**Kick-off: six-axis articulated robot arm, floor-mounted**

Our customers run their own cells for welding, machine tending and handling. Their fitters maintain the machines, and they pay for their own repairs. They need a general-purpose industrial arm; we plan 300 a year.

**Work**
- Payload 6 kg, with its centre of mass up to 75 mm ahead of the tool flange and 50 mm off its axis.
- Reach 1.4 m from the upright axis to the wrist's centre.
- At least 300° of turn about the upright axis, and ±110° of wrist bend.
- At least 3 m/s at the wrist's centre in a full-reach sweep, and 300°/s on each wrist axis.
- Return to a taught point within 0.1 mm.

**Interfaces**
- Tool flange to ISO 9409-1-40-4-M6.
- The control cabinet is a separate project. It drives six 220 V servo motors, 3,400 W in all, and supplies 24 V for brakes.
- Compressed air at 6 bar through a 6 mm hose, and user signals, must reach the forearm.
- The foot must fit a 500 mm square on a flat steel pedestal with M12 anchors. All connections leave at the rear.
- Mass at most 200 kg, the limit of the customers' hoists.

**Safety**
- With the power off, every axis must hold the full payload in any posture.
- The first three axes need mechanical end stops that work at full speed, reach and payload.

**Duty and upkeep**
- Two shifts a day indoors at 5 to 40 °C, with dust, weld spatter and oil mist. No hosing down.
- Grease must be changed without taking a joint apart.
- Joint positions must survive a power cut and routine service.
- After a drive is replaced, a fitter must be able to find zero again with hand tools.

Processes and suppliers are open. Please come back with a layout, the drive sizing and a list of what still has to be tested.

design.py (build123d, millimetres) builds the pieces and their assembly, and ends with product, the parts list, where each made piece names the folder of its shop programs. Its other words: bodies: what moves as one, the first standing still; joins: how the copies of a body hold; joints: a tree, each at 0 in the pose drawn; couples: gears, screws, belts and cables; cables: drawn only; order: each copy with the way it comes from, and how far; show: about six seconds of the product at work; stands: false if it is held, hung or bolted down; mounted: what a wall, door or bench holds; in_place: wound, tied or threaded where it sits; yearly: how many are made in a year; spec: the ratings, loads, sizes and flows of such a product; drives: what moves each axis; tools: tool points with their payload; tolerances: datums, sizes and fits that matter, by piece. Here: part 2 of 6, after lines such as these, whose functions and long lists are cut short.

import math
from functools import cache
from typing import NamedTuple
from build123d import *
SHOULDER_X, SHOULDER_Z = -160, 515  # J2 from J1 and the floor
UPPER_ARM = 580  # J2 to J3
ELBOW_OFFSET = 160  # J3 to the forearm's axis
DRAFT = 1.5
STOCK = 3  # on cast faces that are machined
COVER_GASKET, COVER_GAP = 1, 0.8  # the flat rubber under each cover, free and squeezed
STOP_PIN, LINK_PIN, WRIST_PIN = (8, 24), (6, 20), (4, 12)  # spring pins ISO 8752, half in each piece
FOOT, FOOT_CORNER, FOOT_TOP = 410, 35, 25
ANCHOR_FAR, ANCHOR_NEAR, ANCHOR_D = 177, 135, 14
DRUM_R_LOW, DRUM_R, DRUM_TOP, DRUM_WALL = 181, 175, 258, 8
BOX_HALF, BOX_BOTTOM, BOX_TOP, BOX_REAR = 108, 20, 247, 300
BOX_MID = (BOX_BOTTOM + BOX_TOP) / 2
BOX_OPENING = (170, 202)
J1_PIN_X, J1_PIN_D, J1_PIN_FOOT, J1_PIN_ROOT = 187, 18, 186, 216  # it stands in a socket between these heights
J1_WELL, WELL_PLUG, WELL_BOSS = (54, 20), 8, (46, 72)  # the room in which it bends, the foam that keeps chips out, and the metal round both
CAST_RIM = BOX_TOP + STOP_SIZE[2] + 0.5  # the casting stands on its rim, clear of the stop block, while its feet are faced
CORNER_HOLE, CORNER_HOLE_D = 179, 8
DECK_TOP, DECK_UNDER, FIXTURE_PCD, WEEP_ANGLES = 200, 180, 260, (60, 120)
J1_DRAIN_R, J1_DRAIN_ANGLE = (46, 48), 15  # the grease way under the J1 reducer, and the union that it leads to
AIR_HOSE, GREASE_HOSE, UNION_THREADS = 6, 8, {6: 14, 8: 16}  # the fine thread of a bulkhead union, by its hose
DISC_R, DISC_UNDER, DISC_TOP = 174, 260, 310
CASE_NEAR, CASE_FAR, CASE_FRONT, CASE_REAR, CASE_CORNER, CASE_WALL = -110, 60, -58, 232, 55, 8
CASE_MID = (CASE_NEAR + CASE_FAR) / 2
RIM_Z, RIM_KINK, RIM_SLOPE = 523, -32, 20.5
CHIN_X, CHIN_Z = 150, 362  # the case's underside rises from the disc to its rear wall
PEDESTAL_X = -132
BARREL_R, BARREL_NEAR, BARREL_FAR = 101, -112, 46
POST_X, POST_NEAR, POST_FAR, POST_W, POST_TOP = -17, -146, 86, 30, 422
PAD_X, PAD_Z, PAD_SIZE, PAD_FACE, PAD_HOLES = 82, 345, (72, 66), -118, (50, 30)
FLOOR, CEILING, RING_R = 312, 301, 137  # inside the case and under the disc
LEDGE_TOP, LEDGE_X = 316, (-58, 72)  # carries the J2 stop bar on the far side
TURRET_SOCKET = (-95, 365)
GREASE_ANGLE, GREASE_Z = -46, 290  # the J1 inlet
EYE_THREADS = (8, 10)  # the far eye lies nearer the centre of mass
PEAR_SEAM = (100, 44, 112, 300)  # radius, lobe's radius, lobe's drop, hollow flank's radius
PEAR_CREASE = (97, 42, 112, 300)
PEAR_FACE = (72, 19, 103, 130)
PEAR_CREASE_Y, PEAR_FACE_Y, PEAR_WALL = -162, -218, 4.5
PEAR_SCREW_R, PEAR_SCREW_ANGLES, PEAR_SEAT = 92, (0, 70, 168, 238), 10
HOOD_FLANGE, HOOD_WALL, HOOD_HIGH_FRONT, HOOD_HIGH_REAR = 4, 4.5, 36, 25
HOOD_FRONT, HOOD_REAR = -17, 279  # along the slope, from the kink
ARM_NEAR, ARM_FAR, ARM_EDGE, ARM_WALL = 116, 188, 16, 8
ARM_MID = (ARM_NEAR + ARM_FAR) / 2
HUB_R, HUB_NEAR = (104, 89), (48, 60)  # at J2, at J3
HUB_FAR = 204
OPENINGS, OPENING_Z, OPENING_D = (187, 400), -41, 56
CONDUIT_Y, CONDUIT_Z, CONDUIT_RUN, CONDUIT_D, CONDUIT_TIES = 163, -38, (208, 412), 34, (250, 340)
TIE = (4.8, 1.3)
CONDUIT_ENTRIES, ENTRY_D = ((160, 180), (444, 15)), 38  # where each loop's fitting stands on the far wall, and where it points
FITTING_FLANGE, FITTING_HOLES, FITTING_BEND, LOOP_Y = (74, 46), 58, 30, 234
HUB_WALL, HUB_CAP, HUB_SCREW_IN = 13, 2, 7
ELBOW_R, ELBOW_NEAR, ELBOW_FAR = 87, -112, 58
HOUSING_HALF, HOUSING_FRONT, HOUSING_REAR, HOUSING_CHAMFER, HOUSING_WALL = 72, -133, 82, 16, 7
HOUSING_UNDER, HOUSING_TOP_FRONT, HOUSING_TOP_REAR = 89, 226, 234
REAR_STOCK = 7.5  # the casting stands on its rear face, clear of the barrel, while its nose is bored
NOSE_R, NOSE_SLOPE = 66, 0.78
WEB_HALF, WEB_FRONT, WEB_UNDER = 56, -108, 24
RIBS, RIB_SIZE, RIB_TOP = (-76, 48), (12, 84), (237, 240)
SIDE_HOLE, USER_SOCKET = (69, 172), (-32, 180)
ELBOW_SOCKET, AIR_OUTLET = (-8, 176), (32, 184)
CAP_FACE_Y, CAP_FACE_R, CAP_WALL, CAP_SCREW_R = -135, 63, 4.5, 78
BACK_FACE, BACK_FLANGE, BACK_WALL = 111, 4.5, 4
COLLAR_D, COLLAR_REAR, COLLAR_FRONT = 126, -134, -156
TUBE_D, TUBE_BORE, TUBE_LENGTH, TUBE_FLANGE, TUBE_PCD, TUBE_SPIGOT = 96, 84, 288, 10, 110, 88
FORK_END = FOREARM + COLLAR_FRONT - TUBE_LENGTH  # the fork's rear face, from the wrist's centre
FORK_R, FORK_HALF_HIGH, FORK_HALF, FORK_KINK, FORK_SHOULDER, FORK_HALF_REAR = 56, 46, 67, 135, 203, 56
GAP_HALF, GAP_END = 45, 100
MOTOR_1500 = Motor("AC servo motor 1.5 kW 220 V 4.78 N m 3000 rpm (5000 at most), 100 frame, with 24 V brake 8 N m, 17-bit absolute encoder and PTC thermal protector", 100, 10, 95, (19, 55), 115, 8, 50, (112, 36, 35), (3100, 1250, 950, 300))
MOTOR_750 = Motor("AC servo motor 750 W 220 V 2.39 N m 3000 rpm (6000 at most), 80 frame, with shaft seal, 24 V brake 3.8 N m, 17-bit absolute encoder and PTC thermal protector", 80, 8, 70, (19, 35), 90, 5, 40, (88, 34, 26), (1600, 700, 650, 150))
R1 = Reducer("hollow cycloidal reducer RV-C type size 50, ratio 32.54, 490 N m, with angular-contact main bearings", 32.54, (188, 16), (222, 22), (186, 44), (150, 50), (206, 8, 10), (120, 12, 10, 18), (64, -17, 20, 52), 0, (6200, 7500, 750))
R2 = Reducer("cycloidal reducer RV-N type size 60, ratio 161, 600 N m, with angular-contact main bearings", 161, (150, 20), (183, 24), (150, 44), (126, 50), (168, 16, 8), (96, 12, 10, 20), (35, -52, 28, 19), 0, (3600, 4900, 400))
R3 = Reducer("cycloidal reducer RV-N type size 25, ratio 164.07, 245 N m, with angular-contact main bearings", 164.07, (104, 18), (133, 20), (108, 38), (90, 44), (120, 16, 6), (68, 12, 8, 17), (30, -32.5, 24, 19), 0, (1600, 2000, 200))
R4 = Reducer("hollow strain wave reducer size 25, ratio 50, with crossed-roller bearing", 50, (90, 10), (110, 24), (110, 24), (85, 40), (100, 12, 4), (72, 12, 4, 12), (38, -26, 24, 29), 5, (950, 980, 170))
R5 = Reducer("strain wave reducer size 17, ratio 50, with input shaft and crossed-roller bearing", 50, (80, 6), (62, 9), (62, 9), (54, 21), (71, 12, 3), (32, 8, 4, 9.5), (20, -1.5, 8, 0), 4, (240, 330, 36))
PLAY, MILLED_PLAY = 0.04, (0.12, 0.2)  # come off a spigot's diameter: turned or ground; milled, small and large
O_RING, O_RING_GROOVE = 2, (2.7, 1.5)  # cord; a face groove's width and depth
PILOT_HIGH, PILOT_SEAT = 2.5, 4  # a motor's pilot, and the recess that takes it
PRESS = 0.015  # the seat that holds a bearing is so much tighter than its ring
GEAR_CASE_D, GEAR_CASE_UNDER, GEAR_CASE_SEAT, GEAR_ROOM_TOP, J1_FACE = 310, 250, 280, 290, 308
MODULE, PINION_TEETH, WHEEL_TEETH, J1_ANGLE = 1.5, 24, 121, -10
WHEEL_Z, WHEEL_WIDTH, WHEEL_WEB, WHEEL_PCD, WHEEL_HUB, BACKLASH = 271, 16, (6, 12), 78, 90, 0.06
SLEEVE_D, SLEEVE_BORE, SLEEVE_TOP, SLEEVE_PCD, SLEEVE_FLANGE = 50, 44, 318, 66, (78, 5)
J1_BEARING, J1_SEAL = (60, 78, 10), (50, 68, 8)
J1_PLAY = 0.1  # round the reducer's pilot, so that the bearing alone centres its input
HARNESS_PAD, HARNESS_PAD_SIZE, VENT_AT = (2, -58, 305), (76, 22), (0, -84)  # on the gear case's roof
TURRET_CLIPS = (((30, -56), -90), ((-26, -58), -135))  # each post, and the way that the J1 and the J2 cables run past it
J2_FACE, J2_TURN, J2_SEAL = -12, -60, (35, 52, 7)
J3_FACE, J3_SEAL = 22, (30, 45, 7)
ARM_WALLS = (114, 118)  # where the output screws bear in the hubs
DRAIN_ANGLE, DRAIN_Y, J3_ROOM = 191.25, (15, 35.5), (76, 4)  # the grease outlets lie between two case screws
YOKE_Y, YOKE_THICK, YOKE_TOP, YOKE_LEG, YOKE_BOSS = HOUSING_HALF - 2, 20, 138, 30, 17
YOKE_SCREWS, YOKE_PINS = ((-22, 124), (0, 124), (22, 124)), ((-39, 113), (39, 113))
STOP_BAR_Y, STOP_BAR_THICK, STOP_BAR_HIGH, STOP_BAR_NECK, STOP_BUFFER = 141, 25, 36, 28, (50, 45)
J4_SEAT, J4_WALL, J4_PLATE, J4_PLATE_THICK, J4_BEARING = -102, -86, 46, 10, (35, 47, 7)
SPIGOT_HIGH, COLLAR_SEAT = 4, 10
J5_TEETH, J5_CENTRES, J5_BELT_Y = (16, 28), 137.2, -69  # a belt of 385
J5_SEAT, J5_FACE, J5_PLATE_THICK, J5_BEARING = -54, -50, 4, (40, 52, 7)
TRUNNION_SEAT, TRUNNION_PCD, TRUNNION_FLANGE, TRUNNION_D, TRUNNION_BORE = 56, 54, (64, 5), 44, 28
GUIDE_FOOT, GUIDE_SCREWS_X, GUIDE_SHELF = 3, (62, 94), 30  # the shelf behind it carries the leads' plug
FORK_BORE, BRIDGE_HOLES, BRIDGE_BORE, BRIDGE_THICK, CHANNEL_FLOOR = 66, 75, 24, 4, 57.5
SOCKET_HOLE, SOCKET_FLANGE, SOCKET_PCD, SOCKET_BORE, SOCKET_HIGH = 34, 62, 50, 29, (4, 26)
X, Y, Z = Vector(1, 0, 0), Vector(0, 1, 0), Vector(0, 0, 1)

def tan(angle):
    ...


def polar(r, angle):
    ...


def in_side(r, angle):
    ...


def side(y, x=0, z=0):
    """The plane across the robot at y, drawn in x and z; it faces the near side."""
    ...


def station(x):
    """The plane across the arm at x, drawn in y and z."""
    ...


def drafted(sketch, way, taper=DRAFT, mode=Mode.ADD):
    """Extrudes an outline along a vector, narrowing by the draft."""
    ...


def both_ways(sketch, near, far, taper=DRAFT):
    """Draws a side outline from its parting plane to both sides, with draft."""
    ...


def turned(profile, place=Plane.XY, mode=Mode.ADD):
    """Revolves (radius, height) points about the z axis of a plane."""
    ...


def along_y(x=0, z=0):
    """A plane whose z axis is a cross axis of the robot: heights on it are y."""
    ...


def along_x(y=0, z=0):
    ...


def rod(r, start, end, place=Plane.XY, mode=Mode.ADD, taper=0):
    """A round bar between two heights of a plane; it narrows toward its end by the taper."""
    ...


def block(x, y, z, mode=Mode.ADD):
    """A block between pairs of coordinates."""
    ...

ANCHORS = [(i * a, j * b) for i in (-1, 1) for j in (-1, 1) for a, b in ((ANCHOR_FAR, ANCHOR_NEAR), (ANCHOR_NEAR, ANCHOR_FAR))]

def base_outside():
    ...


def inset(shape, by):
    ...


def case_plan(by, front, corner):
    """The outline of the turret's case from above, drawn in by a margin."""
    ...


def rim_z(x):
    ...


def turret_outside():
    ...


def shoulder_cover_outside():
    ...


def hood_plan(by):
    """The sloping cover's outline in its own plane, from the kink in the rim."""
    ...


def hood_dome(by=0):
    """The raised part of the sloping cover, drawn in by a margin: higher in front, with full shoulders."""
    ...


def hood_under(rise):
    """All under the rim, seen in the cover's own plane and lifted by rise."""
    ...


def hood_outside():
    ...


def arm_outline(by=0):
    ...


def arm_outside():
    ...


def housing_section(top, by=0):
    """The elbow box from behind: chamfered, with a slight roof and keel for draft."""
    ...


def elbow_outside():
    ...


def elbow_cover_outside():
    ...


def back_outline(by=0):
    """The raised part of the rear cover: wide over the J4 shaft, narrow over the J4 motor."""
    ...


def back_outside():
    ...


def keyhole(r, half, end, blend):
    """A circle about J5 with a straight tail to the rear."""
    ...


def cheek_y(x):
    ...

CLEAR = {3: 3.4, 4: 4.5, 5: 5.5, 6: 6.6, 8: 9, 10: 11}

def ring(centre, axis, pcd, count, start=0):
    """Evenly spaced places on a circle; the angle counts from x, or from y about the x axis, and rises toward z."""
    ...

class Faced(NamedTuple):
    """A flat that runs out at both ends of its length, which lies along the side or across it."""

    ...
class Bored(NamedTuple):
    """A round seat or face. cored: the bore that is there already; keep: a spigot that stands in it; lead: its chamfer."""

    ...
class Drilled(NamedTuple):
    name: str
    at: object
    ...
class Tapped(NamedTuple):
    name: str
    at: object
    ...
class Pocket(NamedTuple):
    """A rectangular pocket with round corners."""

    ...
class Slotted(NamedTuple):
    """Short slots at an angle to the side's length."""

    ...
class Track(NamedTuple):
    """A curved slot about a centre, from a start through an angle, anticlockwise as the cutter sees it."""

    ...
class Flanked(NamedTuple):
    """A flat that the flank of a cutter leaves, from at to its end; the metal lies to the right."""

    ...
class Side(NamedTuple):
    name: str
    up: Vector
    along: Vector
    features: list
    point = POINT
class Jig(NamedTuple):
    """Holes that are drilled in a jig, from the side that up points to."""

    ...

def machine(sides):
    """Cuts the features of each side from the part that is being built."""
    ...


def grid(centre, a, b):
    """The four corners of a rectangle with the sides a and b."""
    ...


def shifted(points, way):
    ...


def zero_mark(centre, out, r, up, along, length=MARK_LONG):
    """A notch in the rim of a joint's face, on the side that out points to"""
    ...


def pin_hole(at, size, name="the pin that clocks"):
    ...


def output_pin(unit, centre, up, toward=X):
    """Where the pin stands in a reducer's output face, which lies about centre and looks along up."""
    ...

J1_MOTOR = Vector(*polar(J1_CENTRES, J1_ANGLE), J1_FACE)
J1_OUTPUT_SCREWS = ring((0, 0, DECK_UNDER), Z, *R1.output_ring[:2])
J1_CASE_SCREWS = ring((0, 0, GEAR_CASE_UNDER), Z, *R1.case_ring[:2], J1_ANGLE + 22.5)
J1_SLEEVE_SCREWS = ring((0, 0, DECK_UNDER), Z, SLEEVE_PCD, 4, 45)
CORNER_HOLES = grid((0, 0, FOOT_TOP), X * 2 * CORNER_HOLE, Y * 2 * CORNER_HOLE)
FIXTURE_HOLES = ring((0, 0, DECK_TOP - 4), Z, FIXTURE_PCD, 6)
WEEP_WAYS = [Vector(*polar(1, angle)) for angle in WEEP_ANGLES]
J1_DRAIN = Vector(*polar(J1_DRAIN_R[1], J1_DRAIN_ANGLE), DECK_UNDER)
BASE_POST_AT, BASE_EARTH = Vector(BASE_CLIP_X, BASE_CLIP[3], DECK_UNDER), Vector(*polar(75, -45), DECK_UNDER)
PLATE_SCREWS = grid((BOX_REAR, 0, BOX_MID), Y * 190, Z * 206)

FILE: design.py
@cache
def base_core():
    with BuildPart() as core:
        r = DRUM_R_LOW - DRUM_WALL
        turned([(0, -40), (r - 12, -40), (r - 10, BOX_BOTTOM), (r - 8, FOOT_TOP + 4), (r - 1, FOOT_TOP + 22), (r - 4, DECK_UNDER - 6), (r - 7, DECK_UNDER + 1), (r - 14, DECK_UNDER + 4), (90, DECK_UNDER + 4), (78, DECK_UNDER - STOCK), (22, DECK_UNDER - STOCK), (21, DECK_TOP + 30), (0, DECK_TOP + 30)])
        with BuildPart():
            with BuildSketch(station(110)):
                with Locations((0, BOX_MID)):
                    RectangleRounded(2 * BOX_HALF - 26, BOX_TOP - BOX_BOTTOM - 18, 10)
            extrude(amount=BOX_REAR - 15 - 110)
            turned([(0, DECK_UNDER - 8), (r - 6, DECK_UNDER - 8), (DRUM_R + 2, DECK_UNDER + 6), (DRUM_R + 1, 300), (0, 300)], mode=Mode.SUBTRACT)
        # metal round the J1 stop pin
        with BuildPart(mode=Mode.SUBTRACT) as boss:
            with BuildSketch(Plane.XY.offset(J1_PIN_FOOT - 6)):
                with Locations((J1_PIN_X - 4, 0)):
                    RectangleRounded(*WELL_BOSS, 18)
            extrude(amount=BOX_TOP - J1_PIN_FOOT)
            fillet(boss.edges().group_by(Axis.Z)[0], 6)
        with BuildSketch(station(BOX_REAR - 20)):
            with Locations((0, BOX_MID)):
                RectangleRounded(*BOX_OPENING, 12)
        extrude(amount=35)
        # the print behind the box reaches down to the parting
        with BuildPart():
            with BuildSketch(Plane.XY.offset(BOX_BOTTOM)):
                with Locations((BOX_REAR + STOCK - 6, 0)):
                    Rectangle(66, 2 * BOX_HALF + 30, align=(Align.MIN, Align.CENTER))
            extrude(amount=BOX_TOP - BOX_BOTTOM + 8, taper=1.2)
            split(bisect_by=station(BOX_REAR + STOCK))
    return core.part


BASE_JIG = [Jig(Z, Drilled("dowel holes", CORNER_HOLES, CORNER_HOLE_D, FOOT_TOP + 4)), Jig(Z, Tapped("fixture holes", FIXTURE_HOLES, 8, 15))]
BASE_SIDES = [
    Side("underside", -Z, X, [
        Faced("the feet", (0, 0, 0), FOOT + 4, FOOT + 4, 4),
        Bored("the deck's underside", (0, 0, DECK_UNDER), 166, cored=42, over=4),
        Bored("the sleeve's O-ring", (0, 0, DECK_UNDER), SLEEVE_D + 2 * O_RING_GROOVE[0], O_RING_GROOVE[1], 42),
        Flanked("the plate's seat, lower half", (BOX_REAR, -BOX_HALF - 2, BOX_MID), (BOX_REAR, BOX_HALF + 2, BOX_MID), BOX_MID - BOX_BOTTOM + 1),
        Drilled("anchor holes", [(x, y, 0) for x, y in ANCHORS], ANCHOR_D, FOOT_TOP + 1),
        Tapped("sleeve screws and the earth screw", [*J1_SLEEVE_SCREWS, BASE_EARTH], 5, 10),
        Tapped("the clamp's post", BASE_POST_AT, 8, 14),
    ]),
    Side("top", Z, X, [
        Bored("the rim", (0, 0, DRUM_TOP), 2 * DRUM_R + 6, cored=2 * DRUM_R - 24, over=CAST_RIM - DRUM_TOP + 1),
        Bored("the deck", (0, 0, DECK_TOP + 4), 184, cored=136, over=4),
        Bored("the J1 output's seat", (0, 0, DECK_TOP + 4), R1.output[0], 4, 42, fit=True, lead=0.5),
        Bored("the sleeve's seat", (0, 0, DECK_TOP), SLEEVE_D, DECK_TOP - DECK_UNDER + 1, 42, fit=True),
        Flanked("the plate's seat, upper half", (BOX_REAR, BOX_HALF + 2, BOX_MID - 1), (BOX_REAR, -BOX_HALF - 2, BOX_MID - 1), BOX_TOP - BOX_MID + 2),
        Drilled("J1 output screws", shifted(J1_OUTPUT_SCREWS, Z * (DECK_TOP - DECK_UNDER)), CLEAR[10], DECK_TOP - DECK_UNDER + 1),
        pin_hole(output_pin(R1, Z * DECK_TOP, -Z), LINK_PIN),
        Drilled("the grease way", (*polar(J1_DRAIN_R[0], J1_DRAIN_ANGLE), DECK_TOP), 6, 9),
        zero_mark(Z * DRUM_TOP, Y, DISC_R, Z, X),
        Slotted("the stop pin's well", [Vector(J1_PIN_X, 0, DRUM_TOP)], J1_WELL[0] - J1_WELL[1], J1_WELL[1], DRUM_TOP - J1_PIN_ROOT),
        Bored("the stop pin's socket", (J1_PIN_X, 0, J1_PIN_ROOT), J1_PIN_D, J1_PIN_ROOT - J1_PIN_FOOT),
    ]),
]
BASE_LAST = [
    Jig(X, Tapped("plate screws", PLATE_SCREWS, 5, 10)),
    Jig(-Z, Tapped("the J1 grease outlet", J1_DRAIN, 10, 9, pitch=1)),
    *(Jig(way, Drilled("a drain of the cup", way * (DRUM_R + 2) + Z * (DECK_TOP - 0.5), 6, 21)) for way in WEEP_WAYS),
]


def make_base():
    with BuildPart() as part:
        add(base_outside())
        add(base_core(), mode=Mode.SUBTRACT)
        machine(BASE_JIG + BASE_SIDES + BASE_LAST)
    return part.part


# ================================================================ J1 gear case
GEAR_CASE_SCREWS = [Vector(*polar(145, J1_ANGLE + 60 + 20 * k), GEAR_CASE_SEAT) for k in range(13)]
J1_MOTOR_SCREWS = ring(J1_MOTOR, Z, MOTOR_750.pcd, 4, J1_ANGLE + 45)
GREASE_WAY = Vector(*polar(1, GREASE_ANGLE))
GREASE_DOWN = GREASE_WAY * 145 + Z * GEAR_CASE_SEAT
CROSS_PLUG = GREASE_WAY * (GEAR_CASE_D / 2 - 0.3) + Z * (GEAR_CASE_SEAT - 10)
J1_VENT = Vector(*VENT_AT, CEILING - 3)
TURRET_POSTS, TURRET_EARTH = [Vector(*at, HARNESS_PAD[2]) for at, _ in TURRET_CLIPS], Vector(HARNESS_PAD)


@cache
def gear_case_outside():
    with BuildPart() as part:
        r, seat = GEAR_CASE_D / 2, GEAR_CASE_SEAT + 2.5
        turned([(0, GEAR_CASE_UNDER - 2.5), (r + 3, GEAR_CASE_UNDER - 2.5), (r + 2, seat), (108, seat), (104, seat + 4), (102, CEILING - 7), (98, CEILING - 3), (52, CEILING - 3), (47, CEILING + 2), (46, J1_FACE + 6), (0, J1_FACE + 6)])
        with BuildPart():
            with BuildSketch(Plane((J1_MOTOR.X, J1_MOTOR.Y, seat - 2), Vector(*polar(1, J1_ANGLE)), Z)):
                RectangleRounded(88, 86, 9)
            extrude(amount=J1_FACE + 2.5 - seat + 2, taper=DRAFT)
            rod(r - 1, seat - 3, J1_FACE + 5, mode=Mode.INTERSECT, taper=DRAFT)
        # the pad for the cable clamps and the earth lug
        with BuildSketch(Plane.XY.offset(CEILING - 4)):
            with Locations(HARNESS_PAD[:2]):
                RectangleRounded(*HARNESS_PAD_SIZE, 8)
        extrude(amount=HARNESS_PAD[2] + 2 - CEILING + 4, taper=5)
    return part.part


@cache
def gear_case_core():
    with BuildPart() as core:
        r = R1.pilot[0] / 2 - 3
        turned([(0, GEAR_CASE_UNDER - 30), (r - 1, GEAR_CASE_UNDER - 30), (r, GEAR_CASE_UNDER - 2.5), (r - 0.5, GEAR_ROOM_TOP - 6), (r - 4, GEAR_ROOM_TOP - 2.5), (34, GEAR_ROOM_TOP - 2.5), (30, GEAR_ROOM_TOP + 2), (29, J1_FACE + 30), (0, J1_FACE + 30)])
    return core.part


GEAR_CASE_SIDES = [
    Side("underside", -Z, X, [
        Faced("the reducer's face", (0, 0, GEAR_CASE_UNDER), 320, 320, 3),
        Bored("the gear room", (0, 0, GEAR_CASE_UNDER), R1.pilot[0] + J1_PLAY, GEAR_ROOM_TOP - GEAR_CASE_UNDER, 56, lead=0.5),
        Bored("the bearing's seat", (0, 0, GEAR_ROOM_TOP), J1_BEARING[1] - PRESS, J1_BEARING[2], 56, fit=True, lead=0.5),
        Bored("the spigot", (0, 0, GEAR_CASE_UNDER), GEAR_CASE_D + 44, GEAR_CASE_SEAT - GEAR_CASE_UNDER + 3, keep=GEAR_CASE_D - MILLED_PLAY[1]),
        Tapped("J1 case screws", J1_CASE_SCREWS, 10, 25.5),
        Drilled("gear case screws", shifted(GEAR_CASE_SCREWS, Z * (GEAR_CASE_UNDER - GEAR_CASE_SEAT)), CLEAR[8], 34),
    ]),
    Side("top", Z, X, [
        Bored("the seal's boss", (0, 0, J1_FACE + 3), 96, cored=56, over=4),
        Bored("the motor's face", J1_MOTOR, 122, over=3),
        Bored("the seal's seat", (0, 0, J1_FACE + 3), J1_SEAL[1], J1_SEAL[2], 56, fit=True, lead=0.5),
        Bored("the sleeve's way", (0, 0, J1_FACE - 5), 65, 4, 56),
        Bored("the motor's pilot", J1_MOTOR, MOTOR_750.pilot, PILOT_SEAT, fit=True, lead=0.5),
        Bored("the pinion's room", J1_MOTOR - Z * PILOT_SEAT, 50, J1_FACE - PILOT_SEAT - WHEEL_Z + 3),
        Track("the turret's seat", (0, 0, GEAR_CASE_SEAT + 3), (*polar(146, J1_ANGLE + 23), GEAR_CASE_SEAT + 3), 314, 20, 3),
        Tapped("J1 motor screws", J1_MOTOR_SCREWS, 5, 10),
        Pocket("the harness pad", HARNESS_PAD, HARNESS_PAD_SIZE[0] + 4, HARNESS_PAD_SIZE[1] + 2, 6.5, 0, 7),
        Tapped("the clamps' posts and the earth screw", [*TURRET_POSTS, TURRET_EARTH], 5, 9.5),
        Bored("the grease way's O-ring", GREASE_DOWN, 11, O_RING_GROOVE[1]),
        Drilled("the grease way", GREASE_DOWN, 5, 10),
    ]),
]
GEAR_CASE_LAST = [Jig(GREASE_WAY, Tapped("the cross plug", CROSS_PLUG, 8, 9.5, pitch=1)), Jig(GREASE_WAY, Drilled("the grease way", CROSS_PLUG, 6, 64)), Jig(Z, Tapped("the vent", J1_VENT, 10, 10, pitch=1))]


def make_gear_case():
    with BuildPart() as part:
        add(gear_case_outside())
        add(gear_case_core(), mode=Mode.SUBTRACT)
        machine(GEAR_CASE_SIDES + GEAR_CASE_LAST)
    return part.part


# ================================================================ turret: core, seats and holes
SHOULDER = Vector(SHOULDER_X, 0, SHOULDER_Z)
J2_CASE_SCREWS = ring(SHOULDER + Y * BARREL_FAR, Y, *R2.case_ring[:2])
J2_MOTOR_SCREWS = ring(SHOULDER + Y * J2_FACE, Y, MOTOR_1500.pcd, 4, J2_TURN + 45)
PEAR_SCREWS = [Vector(polar(PEAR_SCREW_R, a)[0], BARREL_NEAR, polar(PEAR_SCREW_R, a)[1]) for a in PEAR_SCREW_ANGLES]
PAD_SCREWS = grid((PAD_X, PAD_FACE, PAD_Z), X * PAD_HOLES[0], Z * PAD_HOLES[1])
EYES = [Vector(POST_X, y, POST_TOP) for y in (POST_NEAR, POST_FAR)]
STOP_BAR_SCREWS, STOP_BAR_PINS = ([Vector(out * x, STOP_BAR_Y, LEDGE_TOP) for out in (-1, 1)] for x in (24, 38))
TURRET_SOCKET_AT = Vector(TURRET_SOCKET[0], BARREL_FAR, TURRET_SOCKET[1])
RIM = Pos(RIM_KINK, 0, RIM_Z) * Rot(0, RIM_SLOPE, 0)
SLOPE_UP = Vector(*polar(1, 90 - RIM_SLOPE)).rotate(Axis.X, 90)
HOOD = RIM * Pos(-COVER_GAP * tan(RIM_SLOPE / 2), 0, COVER_GAP)
HOOD_FRONT_SCREWS = [Vector(RIM_KINK - 11, y, RIM_Z) for y in (CASE_NEAR + 7, CASE_FAR - 7)]
HOOD_REAR_SCREWS = [(RIM * Pos(HOOD_REAR - 12, CASE_MID + y, 0)).position for y in (-53.5, 53.5)]


def on_rim(x, y):
    return x, y, rim_z(x)

@cache
def turret_core():
    with BuildPart() as core:
        # under the disc, with the print below it
        r, under = GEAR_CASE_D / 2 - STOCK, DISC_UNDER - STOCK
        turned([(0, under - 32), (DISC_R + 6, under - 26), (DISC_R + 6, under - 4), (DISC_R + 1, under), (r, under), (r - 0.5, GEAR_CASE_SEAT - STOCK), (RING_R + 2, GEAR_CASE_SEAT - STOCK), (RING_R, GEAR_CASE_SEAT - 1), (RING_R, CEILING - 5), (RING_R - 5, CEILING), (0, CEILING)])
        with BuildPart():
            rod(GEAR_CASE_D / 2 + 3, GEAR_CASE_SEAT - 2, FLOOR + 10)
            add(Rot(0, 0, J1_ANGLE) * Solid.make_box(120, 126, 100, Plane((60, -63, 260))), mode=Mode.INTERSECT)
        rod(53, CEILING - 2, FLOOR + 2)
        # the case's room, open to the hollow under the disc
        with BuildPart():
            extrude(Pos(0, 0, CEILING - 2) * case_plan(CASE_WALL, CASE_FRONT + 12, 8), amount=230)
            with BuildPart(mode=Mode.INTERSECT):
                with BuildSketch(side(0)):
                    Polygon((-100, CEILING - 2), (88, CEILING - 2), (88, FLOOR), (CHIN_X - 9, FLOOR), (CASE_REAR + 28, CHIN_Z + 18), (CASE_REAR + 28, rim_z(CASE_REAR + 28) - 14), (RIM_KINK, RIM_Z - 14), (-100, RIM_Z - 14), align=None)
                extrude(amount=120, both=True)
        with BuildPart():
            extrude(Pos(0, 0, 390) * case_plan(2 * CASE_WALL, CASE_FRONT + 17, 26), amount=200)
            with BuildPart(mode=Mode.INTERSECT):
                with BuildSketch(side(0)) as flank:
                    Polygon((-100, 380), (250, 380), (250, rim_z(250) + 36), (-100, rim_z(-100) + 58), align=None)
                both_ways(flank.sketch, 120, 120)
        # the pedestal's room joins the case to the shoulder's lobe
        with BuildSketch(side(CASE_NEAR + 9)) as flank:
            Polygon((PEDESTAL_X + 6, FLOOR), (CASE_FRONT + 22, FLOOR), (CASE_FRONT + 22, 428), (-150, 428), (-162, 405), (-138, 368), align=None)
            fillet(flank.vertices(), 6)
        extrude(amount=CASE_NEAR + 9 - BARREL_FAR + 8)
        # the J2 motor's room and the bores, with their prints
        extrude(side(J2_FACE - STOCK, SHOULDER_X, SHOULDER_Z) * inset(PEAR_SEAM, 8), amount=J2_FACE - STOCK - BARREL_NEAR - 18)
        loft([side(y, SHOULDER_X, SHOULDER_Z) * inset(PEAR_SEAM, by) for y, by in ((BARREL_NEAR + 20, 15.5), (BARREL_NEAR - 50, 17))], ruled=True)
        r = R2.pilot[0] / 2
        turned([(0, J2_FACE - 5), (19, J2_FACE - 5), (19, 8), (r - 12, 8), (r - 6, 14), (r - 6, 24), (r - STOCK, 28), (r - STOCK, BARREL_FAR + STOCK), (r - STOCK - 1, BARREL_FAR + 45), (0, BARREL_FAR + 45)], along_y(SHOULDER_X, SHOULDER_Z))
    return core.part


TURRET_JIG = [
    Jig(-Y, Tapped("pad holes", PAD_SCREWS, 8, 21, over=3)),
    Jig(Y, Tapped("far holes", shifted(PAD_SCREWS, Y * (CASE_FAR - PAD_FACE)), 8, 11)),
]
TURRET_SIDES = [
    Side("underside", -Z, Y, [
        Bored("the skirt", (0, 0, DISC_UNDER), 2 * DISC_R + 14, cored=GEAR_CASE_D - 8, over=7),
        Bored("the gear case's seat", (0, 0, DISC_UNDER), GEAR_CASE_D, GEAR_CASE_SEAT - DISC_UNDER, 2 * RING_R - 2, fit=True, lead=1),
        Tapped("gear case screws", GEAR_CASE_SCREWS, 8, 17),
        zero_mark(Z * DISC_UNDER, Y, DISC_R, -Z, Y),
        Drilled("the grease way", GREASE_DOWN, 5, GREASE_Z - GEAR_CASE_SEAT),
    ]),
    Side("near side", -Y, X, [
        Bored("the J2 motor's face", SHOULDER + Y * J2_FACE, 140, cored=36, over=4),
        Bored("the shoulder cover's seat", SHOULDER + Y * BARREL_NEAR, 2 * BARREL_R + 4, cored=160, over=4),
        Pocket("the seat under its lobe", SHOULDER + (28, BARREL_NEAR, -88), 152, 148, 10.5, 0, 3.5),
        Pocket("the pad", (PAD_X, PAD_FACE, PAD_Z + 4), PAD_SIZE[0] + 12, PAD_SIZE[1] + 4, 6.5, 0, 3),
        Bored("the J2 motor's pilot", SHOULDER + Y * J2_FACE, MOTOR_1500.pilot, PILOT_SEAT, 36, fit=True, lead=0.5),
        Bored("the seal's seat", SHOULDER + Y * (J2_FACE + PILOT_SEAT), J2_SEAL[1], J2_SEAL[2], 36, fit=True, lead=0.5),
        Flanked("the rim's slope, near half", on_rim(RIM_KINK, CASE_MID + 1), on_rim(CASE_REAR + 4, CASE_MID + 1), CASE_MID - CASE_NEAR + 2),
        Flanked("the rim's level, near half", on_rim(RIM_KINK - 19, CASE_MID + 1), (RIM_KINK + 2, CASE_MID + 1, RIM_Z), CASE_MID - CASE_NEAR + 2),
        Flanked("the near post", (POST_X - 18, CASE_NEAR - 1, POST_TOP), (POST_X + 18, CASE_NEAR - 1, POST_TOP), CASE_NEAR + 16 - POST_NEAR),
        Tapped("J2 motor screws", J2_MOTOR_SCREWS, 8, 12),
        Tapped("shoulder cover screws", shifted(PEAR_SCREWS, SHOULDER), 5, 12),
    ]),
    Side("far side", Y, Z, [
        Bored("the barrel's end", SHOULDER + Y * BARREL_FAR, 2 * HUB_R[0] + 4, cored=R2.pilot[0] - 8, over=CASE_FAR - BARREL_FAR + 1),
        Bored("the J2 reducer's seat", SHOULDER + Y * BARREL_FAR, R2.pilot[0], R2.pilot[1] + 1, 134, fit=True, lead=0.5),
        Bored("the socket's face", TURRET_SOCKET_AT, SOCKET_FLANGE + 2, over=CASE_FAR - BARREL_FAR + 1),
        Bored("the socket's hole", TURRET_SOCKET_AT, SOCKET_HOLE, 10),
        Tapped("J2 case screws", J2_CASE_SCREWS, 8, 19),
        zero_mark(SHOULDER + Y * BARREL_FAR, -X, BARREL_R, Y, Z),
        Tapped("socket screws", ring(TURRET_SOCKET_AT, Y, SOCKET_PCD, 4, 45), 4, 10),
    ]),
    Side("far side, lengthwise", Y, X, [
        Flanked("the rim's slope, far half", on_rim(CASE_REAR + 4, CASE_MID), on_rim(RIM_KINK, CASE_MID), CASE_FAR - CASE_MID + 1),
        Flanked("the rim's level, far half", (RIM_KINK + 2, CASE_MID, RIM_Z), on_rim(RIM_KINK - 19, CASE_MID), CASE_FAR - CASE_MID + 1),
        Flanked("the far post", (POST_X + 18, CASE_FAR + 1, POST_TOP), (POST_X - 18, CASE_FAR + 1, POST_TOP), POST_FAR + 16 - CASE_FAR),
        Flanked("the stop bar's ledge", (LEDGE_X[1] + 2, STOP_BAR_Y - 14, LEDGE_TOP), (LEDGE_X[0] - 2, STOP_BAR_Y - 14, LEDGE_TOP), 32),
    ]),
]
GREASE_PLUG = GREASE_WAY * DISC_R + Z * GREASE_Z
DRAIN_WAY = in_side(1, DRAIN_ANGLE)
J2_DRAIN = SHOULDER + DRAIN_WAY * (BARREL_R + 1) + Y * DRAIN_Y[0]
TURRET_LAST = [
    *(Jig(Z, Tapped("an eye", at, d, 2 * d)) for at, d in zip(EYES, EYE_THREADS)),
    Jig(Z, Tapped("stop bar screws", STOP_BAR_SCREWS, 10, 16.5)),
    Jig(Z, pin_hole(STOP_BAR_PINS, STOP_PIN, "stop bar pins")),
    Jig(Z, Tapped("front screws of the sloping cover", HOOD_FRONT_SCREWS, 4, 9)),
    Jig(SLOPE_UP, Tapped("rear screws of the sloping cover", HOOD_REAR_SCREWS, 4, 9)),
    Jig(GREASE_WAY, Tapped("the J1 grease inlet", GREASE_PLUG, 12, 12.5, pitch=1.5)),
    Jig(GREASE_WAY, Drilled("a grease way", GREASE_PLUG, 6, 33)),
    Jig(DRAIN_WAY, Tapped("the J2 grease outlet", J2_DRAIN, 10, 10, pitch=1)),
    Jig(DRAIN_WAY, Drilled("a grease way", J2_DRAIN, 7, 38)),
]


def make_turret():
    with BuildPart() as part:
        add(turret_outside())
        add(turret_core(), mode=Mode.SUBTRACT)
        machine(TURRET_JIG + TURRET_SIDES + TURRET_LAST)
    return part.part


# ================================================================ covers on the turret
PEAR_RECESSES = [Vector(p.X, 0, p.Z) * (PEAR_SCREW_R + 2) / PEAR_SCREW_R + Y * (BARREL_NEAR - PEAR_SEAT) for p in PEAR_SCREWS]


@cache
def shoulder_cover_core():
    with BuildPart() as core:
        rim = BARREL_NEAR + 2
        loft([side(y) * inset(shape, by) for y, shape, by in ((rim + 24, PEAR_SEAM, PEAR_WALL + 2), (rim, PEAR_SEAM, PEAR_WALL + 1), (PEAR_CREASE_Y + 1, PEAR_CREASE, PEAR_WALL), (PEAR_FACE_Y + PEAR_WALL, PEAR_FACE, 3))], ruled=True)
        for p in PEAR_RECESSES:
            turned([(0, PEAR_FACE_Y), (14.5, PEAR_FACE_Y), (14.5, rim), (15.5, rim + 30), (0, rim + 30)], along_y(p.X, p.Z), Mode.SUBTRACT)
    return core.part


SHOULDER_COVER_SIDES = [
    Side("inside", Y, X, [Faced("the rim", (0, BARREL_NEAR, -28), 204, 262, 3), Drilled("screw holes", PEAR_SCREWS, CLEAR[5], PEAR_SEAT + 2)]),
    Side("outside", -Y, X, [Bored("screw recesses", PEAR_RECESSES, 19, over=72)]),
]


def make_shoulder_cover():
    with BuildPart() as part:
        add(shoulder_cover_outside())
        add(shoulder_cover_core(), mode=Mode.SUBTRACT)
        machine(SHOULDER_COVER_SIDES)
    return part.part


def in_hood(points, up):
    """Places on the rim, carried across the gasket into the sloping cover's own plane."""
    return [(HOOD.inverse() * Pos(p)).position for p in shifted(points, up * COVER_GAP)]


LEVEL_UP = Vector(-SLOPE_UP.X, 0, SLOPE_UP.Z)  # upright, in the sloping cover's plane


@cache
def hood_core():
    with BuildPart() as core:
        drafted(Plane.XY.offset(-12) * hood_plan(-8), Z * 12)
        drafted(Plane.XY.offset(-12) * hood_plan(-8), Z * -16)
        add(hood_under(-2), mode=Mode.INTERSECT)
        add(hood_dome(HOOD_WALL))
    return core.part


HOOD_SIDES = [
    Side("inside", -Z, X, [Faced("the rim's slope", (HOOD_REAR / 2 + 2, CASE_MID, 0), 176, HOOD_REAR + 4, 3, across=True), Drilled("rear screw holes", in_hood(HOOD_REAR_SCREWS, SLOPE_UP), CLEAR[4], HOOD_FLANGE + 1.5)]),
    Side("inside, level end", -LEVEL_UP, Y, [Faced("the rim's level", in_hood([(RIM_KINK - 20, CASE_MID, RIM_Z)], Z)[0], 176, 40, 3), Drilled("front screw holes", in_hood(HOOD_FRONT_SCREWS, Z), CLEAR[4], HOOD_FLANGE + 1.5)]),
]


def make_hood():
    with BuildPart() as part:
        add(hood_outside())
        add(hood_core(), mode=Mode.SUBTRACT)
        machine(HOOD_SIDES)
    return part.part


# ================================================================ upper arm: core, seats and holes
HUBS = [Vector(0, 0, 0), Vector(UPPER_ARM, 0, 0)]
HUB_SEATS = (BARREL_FAR + R2.output[1], ELBOW_FAR + R3.output[1])
OUTPUT_SCREWS = [ring(hub + Y * wall, Y, *unit.output_ring[:2]) for hub, wall, unit in zip(HUBS, ARM_WALLS, (R2, R3))]
HUB_CAP_SCREWS = [ring(hub + Y * HUB_FAR, Y, 2 * (r - HUB_SCREW_IN), 4) for hub, r in zip(HUBS, HUB_R)]
J2_GREASE_WAY = Vector(1, 0, 1).normalized()
J2_GREASE = J2_GREASE_WAY * (HUB_R[0] - 1) + Y * (HUB_SEATS[0] + 8)
J3_GREASE = HUBS[1] + Y * ARM_WALLS[1]
CONDUIT_TIE_HOLES = [Vector(x, ARM_FAR, CONDUIT_Z + k * (CONDUIT_D + TIE[1]) / 2) for x in CONDUIT_TIES for k in (-1, 1)]
FITTING_SEATS = [Plane((x, ARM_FAR, CONDUIT_Z), in_side(1, angle), Y) for x, angle in CONDUIT_ENTRIES]
FITTING_SCREWS = [seat.from_local_coords((0, out * FITTING_HOLES / 2)) for seat in FITTING_SEATS for out in (-1, 1)]
ARM_EARTH = Vector(OPENINGS[0] + 4, ARM_FAR - ARM_WALL + 0.5, OPENING_Z - 19)


@cache
def arm_pockets():
    """The arm's outside with the reducers' pockets, which the sand of the mould forms."""
    with BuildPart() as part:
        add(arm_outside())
        for hub, near, seat, unit in zip(HUBS, HUB_NEAR, HUB_SEATS, (R2, R3)):
            shroud, output = unit.flange[0] / 2 - 1.5, unit.output[0] / 2 - STOCK
            heads = seat - unit.output[1] + unit.flange[1] + unit.case_ring[2]
            turned([(0, near - 5), (shroud, near - 5), (shroud - 1, heads - 3), (shroud - 4, heads), (output + 10, heads), (output, seat - 7), (output - 4, seat - STOCK), (0, seat - STOCK)], along_y(hub.X), Mode.SUBTRACT)
    return part.part


@cache
def hub_core(k):
    inner, wall, output = HUB_R[k] - HUB_WALL, ARM_WALLS[k], (R2, R3)[k].output[0] / 2 - STOCK
    with BuildPart() as core:
        turned([(0, HUB_FAR + 35), (inner - 2, HUB_FAR + 35), (inner, HUB_FAR + STOCK), (inner - 3, wall - 3), (inner - 6, wall - 9), (inner - 12, wall - 9), (output + 2, wall + STOCK), (0, wall + STOCK)], along_y(HUBS[k].X))
        if k == 0:  # metal round the grease way
            rod(8.5, 0, 40 - HUB_R[0], Plane(J2_GREASE, z_dir=J2_GREASE_WAY), Mode.SUBTRACT)
    return core.part


@cache
def arm_core():
    with BuildPart() as core:
        extrude(side(ARM_MID) * arm_outline(ARM_WALL + 0.5), amount=ARM_MID - ARM_NEAR - ARM_WALL, both=True)
        fillet([e for e in core.edges() if e.length > 300], ARM_EDGE - ARM_WALL)
        for hub, r in zip(HUBS, HUB_R):
            rod(r - 4, ARM_NEAR, ARM_FAR, along_y(hub.X), Mode.SUBTRACT)
        for x in OPENINGS:
            r = OPENING_D / 2
            with BuildSketch(Plane((x, 0, OPENING_Z), X, Z)) as half:
                Polygon((0, ARM_NEAR + 12), (r, ARM_NEAR + 12), (r, ARM_NEAR + 0.2), (r + 5, ARM_NEAR), (r + 4, ARM_NEAR - 30), (0, ARM_NEAR - 30), align=None)
                fillet(half.vertices().sort_by_distance((r, ARM_NEAR))[0], 4)
            revolve(axis=Axis((x, 0, OPENING_Z), Y))
        for x, _ in CONDUIT_ENTRIES:
            rod(ENTRY_D / 2, ARM_FAR - 12, ARM_FAR + 28, along_y(x, CONDUIT_Z), taper=DRAFT)
    return core.part


def hub_seats(k, unit):
    """The stepped recess in a hub that takes a reducer's output end."""
    hub, near, seat, name = HUBS[k], HUB_NEAR[k], HUB_SEATS[k], f"J{k + 2}"
    heads = seat - unit.output[1] + unit.flange[1] + unit.case_ring[2] + 3
    return [
        Bored(f"the {name} hub's face", hub + Y * near, 2 * HUB_R[k] + 2, cored=unit.flange[0] - 4, over=4),
        Bored(f"the {name} shroud", hub + Y * near, unit.flange[0] + 3, heads - near, unit.output[0], lead=1),
        Bored(f"the room for the {name} case", hub + Y * heads, unit.body[0] + 4, seat - 4 - heads, unit.output[0] - 10),
        Bored(f"the {name} output's seat", hub + Y * (seat - 4), unit.output[0], 4, fit=True, lead=0.5),
        Bored(f"the {name} grease room", hub + Y * seat, 40, (12, 4)[k]),
        Drilled(f"{name} output screws", shifted(OUTPUT_SCREWS[k], Y * (seat - ARM_WALLS[k])), CLEAR[unit.output_ring[2]], ARM_WALLS[k] - seat + 4),
        pin_hole(output_pin(unit, hub + Y * seat, Y), LINK_PIN),
        zero_mark(hub + Y * near, Z, (BARREL_R, ELBOW_R)[k], -Y, X),
    ]


ARM_SIDES = [
    Side("near side", -Y, X, [
        *hub_seats(0, R2),
        *hub_seats(1, R3),
        Bored("the earth lug's seat", ARM_EARTH, 14, over=2),
    ]),
    Side("far side", Y, X, [
        *(Bored(f"the J{k + 2} cap's seat", HUBS[k] + Y * HUB_FAR, 2 * HUB_R[k] + 2, cored=2 * (HUB_R[k] - HUB_WALL) - 2, over=4) for k in (0, 1)),
        *(Bored(f"the seat of the J{k + 2} output screws", HUBS[k] + Y * ARM_WALLS[k], unit.output[0] + 14, over=4) for k, unit in enumerate((R2, R3))),
        Tapped("cap screws", HUB_CAP_SCREWS[0] + HUB_CAP_SCREWS[1], 4, 10),
        Drilled("holes for the cable ties", CONDUIT_TIE_HOLES, 6.6, ARM_WALL + 1),
        Tapped("fitting screws and the earth screw", [*FITTING_SCREWS, (ARM_EARTH.X, ARM_FAR, ARM_EARTH.Z)], 5, ARM_WALL + 2),
    ]),
]
ARM_LAST = [
    Jig(Y, Tapped("the J3 grease inlet", J3_GREASE, 10, 14, pitch=1)),
    Jig(J2_GREASE_WAY, Tapped("the J2 grease inlet", J2_GREASE, 10, 10, over=6, pitch=1)),
    Jig(J2_GREASE_WAY, Drilled("the grease way", J2_GREASE, 7, HUB_R[0] - 18)),
]


def make_upper_arm():
    with BuildPart() as part:
        add(arm_pockets())
        add([arm_core(), hub_core(0), hub_core(1)], mode=Mode.SUBTRACT)
        machine(ARM_SIDES + ARM_LAST)
    return part.part


# ================================================================ elbow housing: core, seats and holes
J4_AXIS = Z * ELBOW_OFFSET
J3_CASE_SCREWS = ring(Y * ELBOW_FAR, Y, *R3.case_ring[:2])
J3_MOTOR_SCREWS = ring(Y * J3_FACE, Y, MOTOR_750.pcd, 4, 45)
ELBOW_EARTH = Vector(HOUSING_REAR, -4, 43)
J3_DRAIN = DRAIN_WAY * ELBOW_R + Y * DRAIN_Y[1]
CAP_SCREWS = ring(Y * ELBOW_NEAR, Y, 2 * CAP_SCREW_R, 4)
J4_CASE_SCREWS = ring(J4_AXIS + X * J4_SEAT, X, *R4.case_ring[:2])
J4_PLATE_SCREWS = grid(J4_AXIS + X * J4_PLATE, Y * 102, Z * 48)
J4_DOWELS = [Vector(J4_PLATE, y, ELBOW_OFFSET) for y in (-51, 51)]
BACK_SCREWS = [Vector(HOUSING_REAR, i * y, z) for i in (-1, 1) for y, z in ((47, 226), (54, 98), (51, 44))]
ELBOW_SOCKET_AT = Vector(ELBOW_SOCKET[0], HOUSING_HALF, ELBOW_SOCKET[1])


@cache
def elbow_core():
    with BuildPart() as core:
        top = HOUSING_TOP_FRONT + (HOUSING_TOP_REAR - HOUSING_TOP_FRONT) * 0.22
        loft([station(J4_WALL) * housing_section(top, HOUSING_WALL), station(HOUSING_REAR - 14) * housing_section(HOUSING_TOP_REAR - 0.6, HOUSING_WALL)])
        fillet([e for e in core.edges() if e.length > 140 and abs(e.center().Y) > 1], 5)
        # ledges for the J4 plate
        for out in (-1, 1):
            with BuildSketch(station(J4_PLATE - 18)):
                with Locations((out * 58, ELBOW_OFFSET)):
                    RectangleRounded(28, 64, 5)
            extrude(amount=20.5, mode=Mode.SUBTRACT)
        # metal behind the J3 stop's yoke
        with BuildSketch(station(0)):
            with Locations((YOKE_Y - YOKE_BOSS, YOKE_TOP - 4)):
                RectangleRounded(24, 50, 5, align=(Align.MIN, Align.MAX))
        extrude(amount=J4_PLATE + 2.5, both=True, mode=Mode.SUBTRACT)
        # the web's room, which the J4 motor lies in
        with BuildSketch(side(HOUSING_WALL - WEB_HALF)):
            Polygon((J4_WALL + 0.5, 102), (J4_WALL + 0.5, 58), (-70, 20), (HOUSING_REAR - 14.5, 30), (HOUSING_REAR - 14.5, 102), align=None)
        extrude(amount=HOUSING_WALL - WEB_HALF - J3_FACE + STOCK, dir=-Y)
        block((J4_WALL + 1, HOUSING_REAR - 15), (0, 34), (57, 101))
        with BuildSketch(station(J4_PLATE + 4)) as opening:
            half = [(33.5, 54), (33.5, 105), (52, 105), (61, 114), (61, 209), (51, 219)]
            Polygon(*half, *((-y, z) for y, z in half[::-1]), align=None)
            fillet(opening.vertices(), 4)
        extrude(amount=HOUSING_REAR - J4_PLATE + 10)
        # the barrel's room, the J3 bores and the J4 bores, with their prints
        r = R3.pilot[0] / 2 - STOCK
        turned([(0, ELBOW_NEAR - 40), (70, ELBOW_NEAR - 40), (71, ELBOW_NEAR - STOCK), (71, ELBOW_NEAR + 15), (79, ELBOW_NEAR + 25), (79, J3_FACE - 9), (73, J3_FACE - STOCK - 0.2), (17, J3_FACE - STOCK - 0.2), (17, 42), (r - 3, 42), (r, 45), (r, ELBOW_FAR + STOCK), (r - 1, ELBOW_FAR + 45), (0, ELBOW_FAR + 45)], along_y())
        nose, r = HOUSING_FRONT - STOCK + 0.5, R4.flange[0] / 2 - 2
        turned([(0, nose - 42), (NOSE_R + 2, nose - 38), (NOSE_R + 2, nose - 3), (NOSE_R - 1, nose), (r, nose), (r, J4_SEAT - STOCK), (R4.pilot[0] / 2 - STOCK, J4_SEAT - STOCK), (R4.pilot[0] / 2 - STOCK, J4_WALL + 2), (0, J4_WALL + 2)], along_x(0, ELBOW_OFFSET))
        with BuildPart():
            with BuildSketch(side(0, HOUSING_REAR + REAR_STOCK - 3.5, 130), mode=Mode.PRIVATE) as tail:
                Rectangle(44, 224, align=(Align.MIN, Align.CENTER))
            both_ways(tail.sketch, HOUSING_HALF + 4, HOUSING_HALF + 4)
            split(bisect_by=station(HOUSING_REAR + REAR_STOCK - 0.5))
    return core.part


ELBOW_SIDES = [
    Side("far side", Y, X, [
        Bored("the barrel's end", Y * ELBOW_FAR, 2 * HUB_R[1] + 2, cored=R3.pilot[0] - 8, over=8),
        Bored("the J3 reducer's seat", Y * ELBOW_FAR, R3.pilot[0], R3.pilot[1] + 0.5, 32, fit=True, lead=0.5),
        Bored("the J3 grease room", Y * (ELBOW_FAR - R3.pilot[1] - 0.5), *J3_ROOM, 32),
        Bored("the socket's hole", ELBOW_SOCKET_AT, SOCKET_HOLE, HOUSING_WALL + 1, over=0.5),
        Tapped("J3 case screws", J3_CASE_SCREWS, 6, 17),
        Pocket("the yoke's seat", (0, YOKE_Y, YOKE_TOP - 19), 140, 42, 6.5, 0, 2.5),
        Tapped("yoke screws", [(x, YOKE_Y, z) for x, z in YOKE_SCREWS], 8, YOKE_BOSS + 2.5),
        pin_hole([(x, YOKE_Y, z) for x, z in YOKE_PINS], STOP_PIN, "yoke pins"),
        zero_mark(Y * ELBOW_FAR, -X, ELBOW_R, Y, X),
        Tapped("socket screws", ring(ELBOW_SOCKET_AT, Y, SOCKET_PCD, 4, 45), 4, 9),
    ]),
    Side("near side", -Y, X, [
        Bored("the cover's seat", Y * ELBOW_NEAR, 2 * ELBOW_R + 8, cored=138, over=4),
        Bored("the J3 motor's face", Y * J3_FACE, 112, cored=32, over=4),
        Bored("the J3 motor's pilot", Y * J3_FACE, MOTOR_750.pilot, PILOT_SEAT, 32, fit=True, lead=0.5),
        Bored("the seal's seat", Y * (J3_FACE + PILOT_SEAT), J3_SEAL[1], J3_SEAL[2], 32, fit=True, lead=0.5),
        Tapped("J3 motor screws", J3_MOTOR_SCREWS, 5, 10),
        Tapped("cover screws", CAP_SCREWS, 5, 12),
        Tapped("the side hole", (SIDE_HOLE[0], -HOUSING_HALF, SIDE_HOLE[1]), 6, 13),
    ]),
    Side("front", -X, Z, [
        Bored("the nose", J4_AXIS + X * HOUSING_FRONT, 2 * NOSE_R + 6, cored=R4.flange[0] - 6, over=4),
        Bored("the J4 reducer's room", J4_AXIS + X * HOUSING_FRONT, R4.flange[0] + 2, J4_SEAT - HOUSING_FRONT, R4.pilot[0] - 8, lead=1),
        Bored("the J4 reducer's seat", J4_AXIS + X * J4_SEAT, R4.pilot[0], J4_WALL - J4_SEAT + 1, R4.pilot[0] - 8, fit=True, lead=0.5),
        Tapped("J4 case screws", J4_CASE_SCREWS, 4, 12.5),
        zero_mark(J4_AXIS + X * HOUSING_FRONT, Y, COLLAR_D / 2, -X, Z),
    ]),
    Side("rear", X, Z, [
        Faced("the rear cover's seat", (HOUSING_REAR, 0, 137), 150, 206, REAR_STOCK, across=True),
        Pocket("the seat's lower end", (HOUSING_REAR, 0, 31), 28, 124, 6.5, 0, REAR_STOCK),
        *(Pocket(f"the {name} ledge", (J4_PLATE, y, ELBOW_OFFSET), 76, 22, 6.5, 0, 4) for name, y in (("near", -49.5), ("far", 49.5))),
        Tapped("J4 plate screws", J4_PLATE_SCREWS, 5, 12),
        Drilled("dowels", J4_DOWELS, 5, 8, reamed=True),
        Tapped("rear cover screws", BACK_SCREWS, 4, 9.5),
        Tapped("the earth screw", ELBOW_EARTH, 5, 8.5),
    ]),
]
ELBOW_LAST = [
    Jig(Z, Tapped("holes for a user's bracket", [(x, y, top + 1) for x, top in zip(RIBS, RIB_TOP) for y in (-30, 30)], 5, 8, over=1.5)),
    Jig(DRAIN_WAY, Tapped("the J3 grease outlet", J3_DRAIN, 10, 10, over=1, pitch=1)),
    Jig(DRAIN_WAY, Drilled("a grease way", J3_DRAIN, 5, ELBOW_R - J3_ROOM[0] / 2 + 6)),
]


def make_elbow_housing():
    with BuildPart() as part:
        add(elbow_outside())
        add(elbow_core(), mode=Mode.SUBTRACT)
        machine(ELBOW_SIDES + ELBOW_LAST)
    return part.part


# ================================================================ covers on the elbow
CAP_SEAT = 6
CAP_RECESSES = ring(Y * (ELBOW_NEAR - CAP_SEAT), Y, 2 * CAP_SCREW_R + 4, 4)


@cache
def elbow_cover_core():
    with BuildPart() as core:
        rim = ELBOW_NEAR + 2
        turned([(0, rim + 16), (ELBOW_R - 8, rim + 16), (ELBOW_R - 7, rim), (ELBOW_R - 7.5, rim - 8), (CAP_FACE_R - 1, CAP_FACE_Y + CAP_WALL + 1), (CAP_FACE_R - 5, CAP_FACE_Y + CAP_WALL), (0, CAP_FACE_Y + CAP_WALL)], along_y())
        for p in CAP_RECESSES:
            turned([(0, CAP_FACE_Y), (13.5, CAP_FACE_Y), (13.5, rim), (14.3, rim + 25), (0, rim + 25)], along_y(p.X, p.Z), Mode.SUBTRACT)
    return core.part


ELBOW_COVER_SIDES = [
    Side("inside", Y, X, [Faced("the rim", Y * ELBOW_NEAR, 180, 180, 3), Drilled("screw holes", CAP_SCREWS, CLEAR[5], CAP_SEAT + 2)]),
    Side("outside", -Y, X, [Bored("screw recesses", CAP_RECESSES, 18, over=14)]),
]


def make_elbow_cover():
    with BuildPart() as part:
        add(elbow_cover_outside())
        add(elbow_cover_core(), mode=Mode.SUBTRACT)
        machine(ELBOW_COVER_SIDES)
    return part.part

USER_SOCKET_AT, AIR_OUTLET_AT = Vector(BACK_FACE, *USER_SOCKET), Vector(BACK_FACE, *AIR_OUTLET)
BACK_BOSS = 8


@cache
def back_core():
    with BuildPart() as core:
        rim = station(HOUSING_REAR - 2) * back_outline(BACK_WALL + 0.5)
        extrude(rim, amount=BACK_FACE - BACK_WALL - HOUSING_REAR + 2, taper=2)
        fillet(core.faces().sort_by(Axis.X)[-1].edges(), 3)
        drafted(rim, X * -20)
        for p, r in ((USER_SOCKET_AT, 15), (AIR_OUTLET_AT, 12)):
            turned([(0, BACK_FACE), (r + 4, BACK_FACE), (r, BACK_FACE - BACK_BOSS), (0, BACK_FACE - BACK_BOSS)], along_x(p.Y, p.Z), Mode.SUBTRACT)
    return core.part


BACK_SIDES = [
    Side("inside", -X, Z, [
        Faced("the flange", (HOUSING_REAR, 0, 130), 216, 148, 3),
        Drilled("screw holes", BACK_SCREWS, CLEAR[4], BACK_FLANGE + 1),
    ])
]
BACK_LAST = [Jig(X, Tapped("the user's socket", USER_SOCKET_AT, 20, BACK_BOSS + 3, pitch=1.5)), Jig(X, Tapped("the air outlet", AIR_OUTLET_AT, UNION_THREADS[AIR_HOSE], BACK_BOSS + 2, pitch=1))]


def make_rear_cover():
    with BuildPart() as part:
        add(back_outside())
        add(back_core(), mode=Mode.SUBTRACT)
        machine(BACK_SIDES + BACK_LAST)
    return part.part


# ================================================================ wrist fork: core, seats and holes
J5_MOTOR = Vector(J5_CENTRES, J5_FACE, 0)
J5_CASE_SCREWS = ring(Y * J5_SEAT, Y, *R5.case_ring[:2])
J5_PLATE_SCREWS = [Vector(J5_CENTRES + x, J5_FACE, i * 26.5) for i in (-1, 1) for x in (-17, 15)]
TRUNNION_SCREWS = ring(Y * TRUNNION_SEAT, Y, TRUNNION_PCD, 4, 45)
FORK_SCREWS = ring(X * FORK_END, X, TUBE_PCD, 12)
GUARD_SCREWS = [(7 - FORK_R, 0), (92, -40), (92, 40), (FORK_SHOULDER - 8, -39), (FORK_SHOULDER - 8, 39)]
TUBE_PIN = Vector(*polar(TUBE_PCD / 2, 15))  # clocks each flange of the tube
BRIDGE_SCREWS = ring(X * (FORK_END + SPIGOT_HIGH), X, BRIDGE_HOLES, 2, 90)
GUIDE_SCREWS, FORK_EARTH = [Vector(x, CHANNEL_FLOOR, -16) for x in GUIDE_SCREWS_X], Vector(102, CHANNEL_FLOOR, 17)
TAPER = Vector(FORK_SHOULDER - FORK_KINK, FORK_HALF_REAR - FORK_HALF, 0)  # along the far cheek's sloping face
TAPER_UP = Vector(-TAPER.Y, TAPER.X, 0).normalized()


def flip(v, out):
    """The far side's vector, or its twin on the near side."""
    return Vector(v.X, v.Y * out, v.Z)


@cache
def fork_core():
    with BuildPart() as core:
        # the channels for the belt and the cables, with their prints beside the cheeks
        for out, floor in ((-1, -J5_SEAT + 2.5), (1, TRUNNION_SEAT + STOCK)):
            extrude(side(out * floor) * keyhole(41.5, 32, FORK_SHOULDER - 17, 15), amount=20, dir=Y * out)
            with BuildPart():
                with BuildSketch(Plane((65, out * (FORK_HALF + 19), 0)), mode=Mode.PRIVATE) as print_:
                    Rectangle(260, 32)
                for way in (Z, -Z):
                    drafted(print_.sketch, way * 45)
        turned([(0, -62), (R5.body[0] / 2 - STOCK, -62), (R5.body[0] / 2 - STOCK, -30), (19, 30), (19, 62), (0, 62)], along_y())
        # the root's room, its windows and the way into the tube
        with BuildSketch(station(GAP_END + 7)):
            with Locations((1, 0)):
                RectangleRounded(84, 2 * FORK_HALF_HIGH - 15, 8)
        extrude(amount=FORK_SHOULDER - 14 - GAP_END - 7)
        for y, x, size in ((J5_FACE - 9, J5_CENTRES + 2, (52, 44)), (40, 148, (74, 62))):
            with BuildSketch(side(y, x)):
                RectangleRounded(*size, 4)
            extrude(amount=22, dir=Y)
        turned([(0, FORK_SHOULDER - 20), (FORK_BORE / 2, FORK_SHOULDER - 20), (FORK_BORE / 2, FORK_END + 40), (0, FORK_END + 41)], along_x())
    return core.part


def cheek(out, name, features):
    """The level face and the sloping face of one cheek."""
    screws = [(x, out * cheek_y(x), z) for x, z in GUARD_SCREWS]
    middle = Vector(FORK_SHOULDER, FORK_HALF_REAR, 0) - TAPER.normalized() * 38
    return [
        Side(f"{name} cheek", Y * out, X, [Faced("the cheek", (42, out * FORK_HALF, 0), 204, 2 * FORK_R + 8, 5), *features, Tapped("cover screws", screws[:3], 4, 9), Tapped("rear cover screws", screws[3:], 4, 9.5, over=5)]),
        Side(f"{name} cheek's slope", flip(TAPER_UP, out), flip(TAPER, out), [Faced("the slope", flip(middle, out), 2 * FORK_HALF_HIGH + 8, 76, 8, across=True)]),
    ]


FORK_SIDES = [
    *cheek(-1, "near", [
        Bored("the J5 reducer's face", Y * J5_SEAT, R5.pilot[0] + 2, cored=R5.body[0] - 8, over=4),
        Bored("the J5 reducer's seat", Y * J5_SEAT, R5.body[0], 11, R5.body[0] - 8, fit=True, lead=0.5),
        Pocket("the motor plate's seat", J5_MOTOR + X * 2, 62, 63.5, 3.5, 0, 8),
        Tapped("J5 case screws", J5_CASE_SCREWS, 3, 10.5),
        Tapped("motor plate screws", J5_PLATE_SCREWS, 4, 13),
    ]),
    *cheek(1, "far", [
        Bored("the trunnion's face", Y * TRUNNION_SEAT, TRUNNION_FLANGE[0] + 2, cored=36, over=4),
        Bored("the trunnion's seat", Y * TRUNNION_SEAT, TRUNNION_D, 13, 36, fit=True, lead=0.5),
        Tapped("trunnion screws", TRUNNION_SCREWS, 4, 12.5),
        Pocket("the channel's floor", (82, CHANNEL_FLOOR, 0), 60, 50, 6.5, 0, 2),
        Tapped("the lead guide's screws", GUIDE_SCREWS, 3, 8),
        Tapped("the earth screw", FORK_EARTH, 5, 8.5),
        zero_mark(Y * FORK_HALF, -X, FORK_R, Y, X, FORK_HALF - GAP_HALF + 0.5),
    ]),
    Side("rear", X, Z, [
        Bored("the spigot's end", X * (FORK_END + SPIGOT_HIGH), 100, cored=FORK_BORE - 2, over=5),
        Bored("the flange and spigot", X * (FORK_END + SPIGOT_HIGH), COLLAR_D + 8, SPIGOT_HIGH, keep=TUBE_SPIGOT - MILLED_PLAY[0]),
        Tapped("tube screws", FORK_SCREWS, 5, 11.5),
        Tapped("bridge screws", BRIDGE_SCREWS, 3, 7),
        pin_hole((FORK_END, TUBE_PIN.X, -TUBE_PIN.Y), WRIST_PIN),
    ]),
]
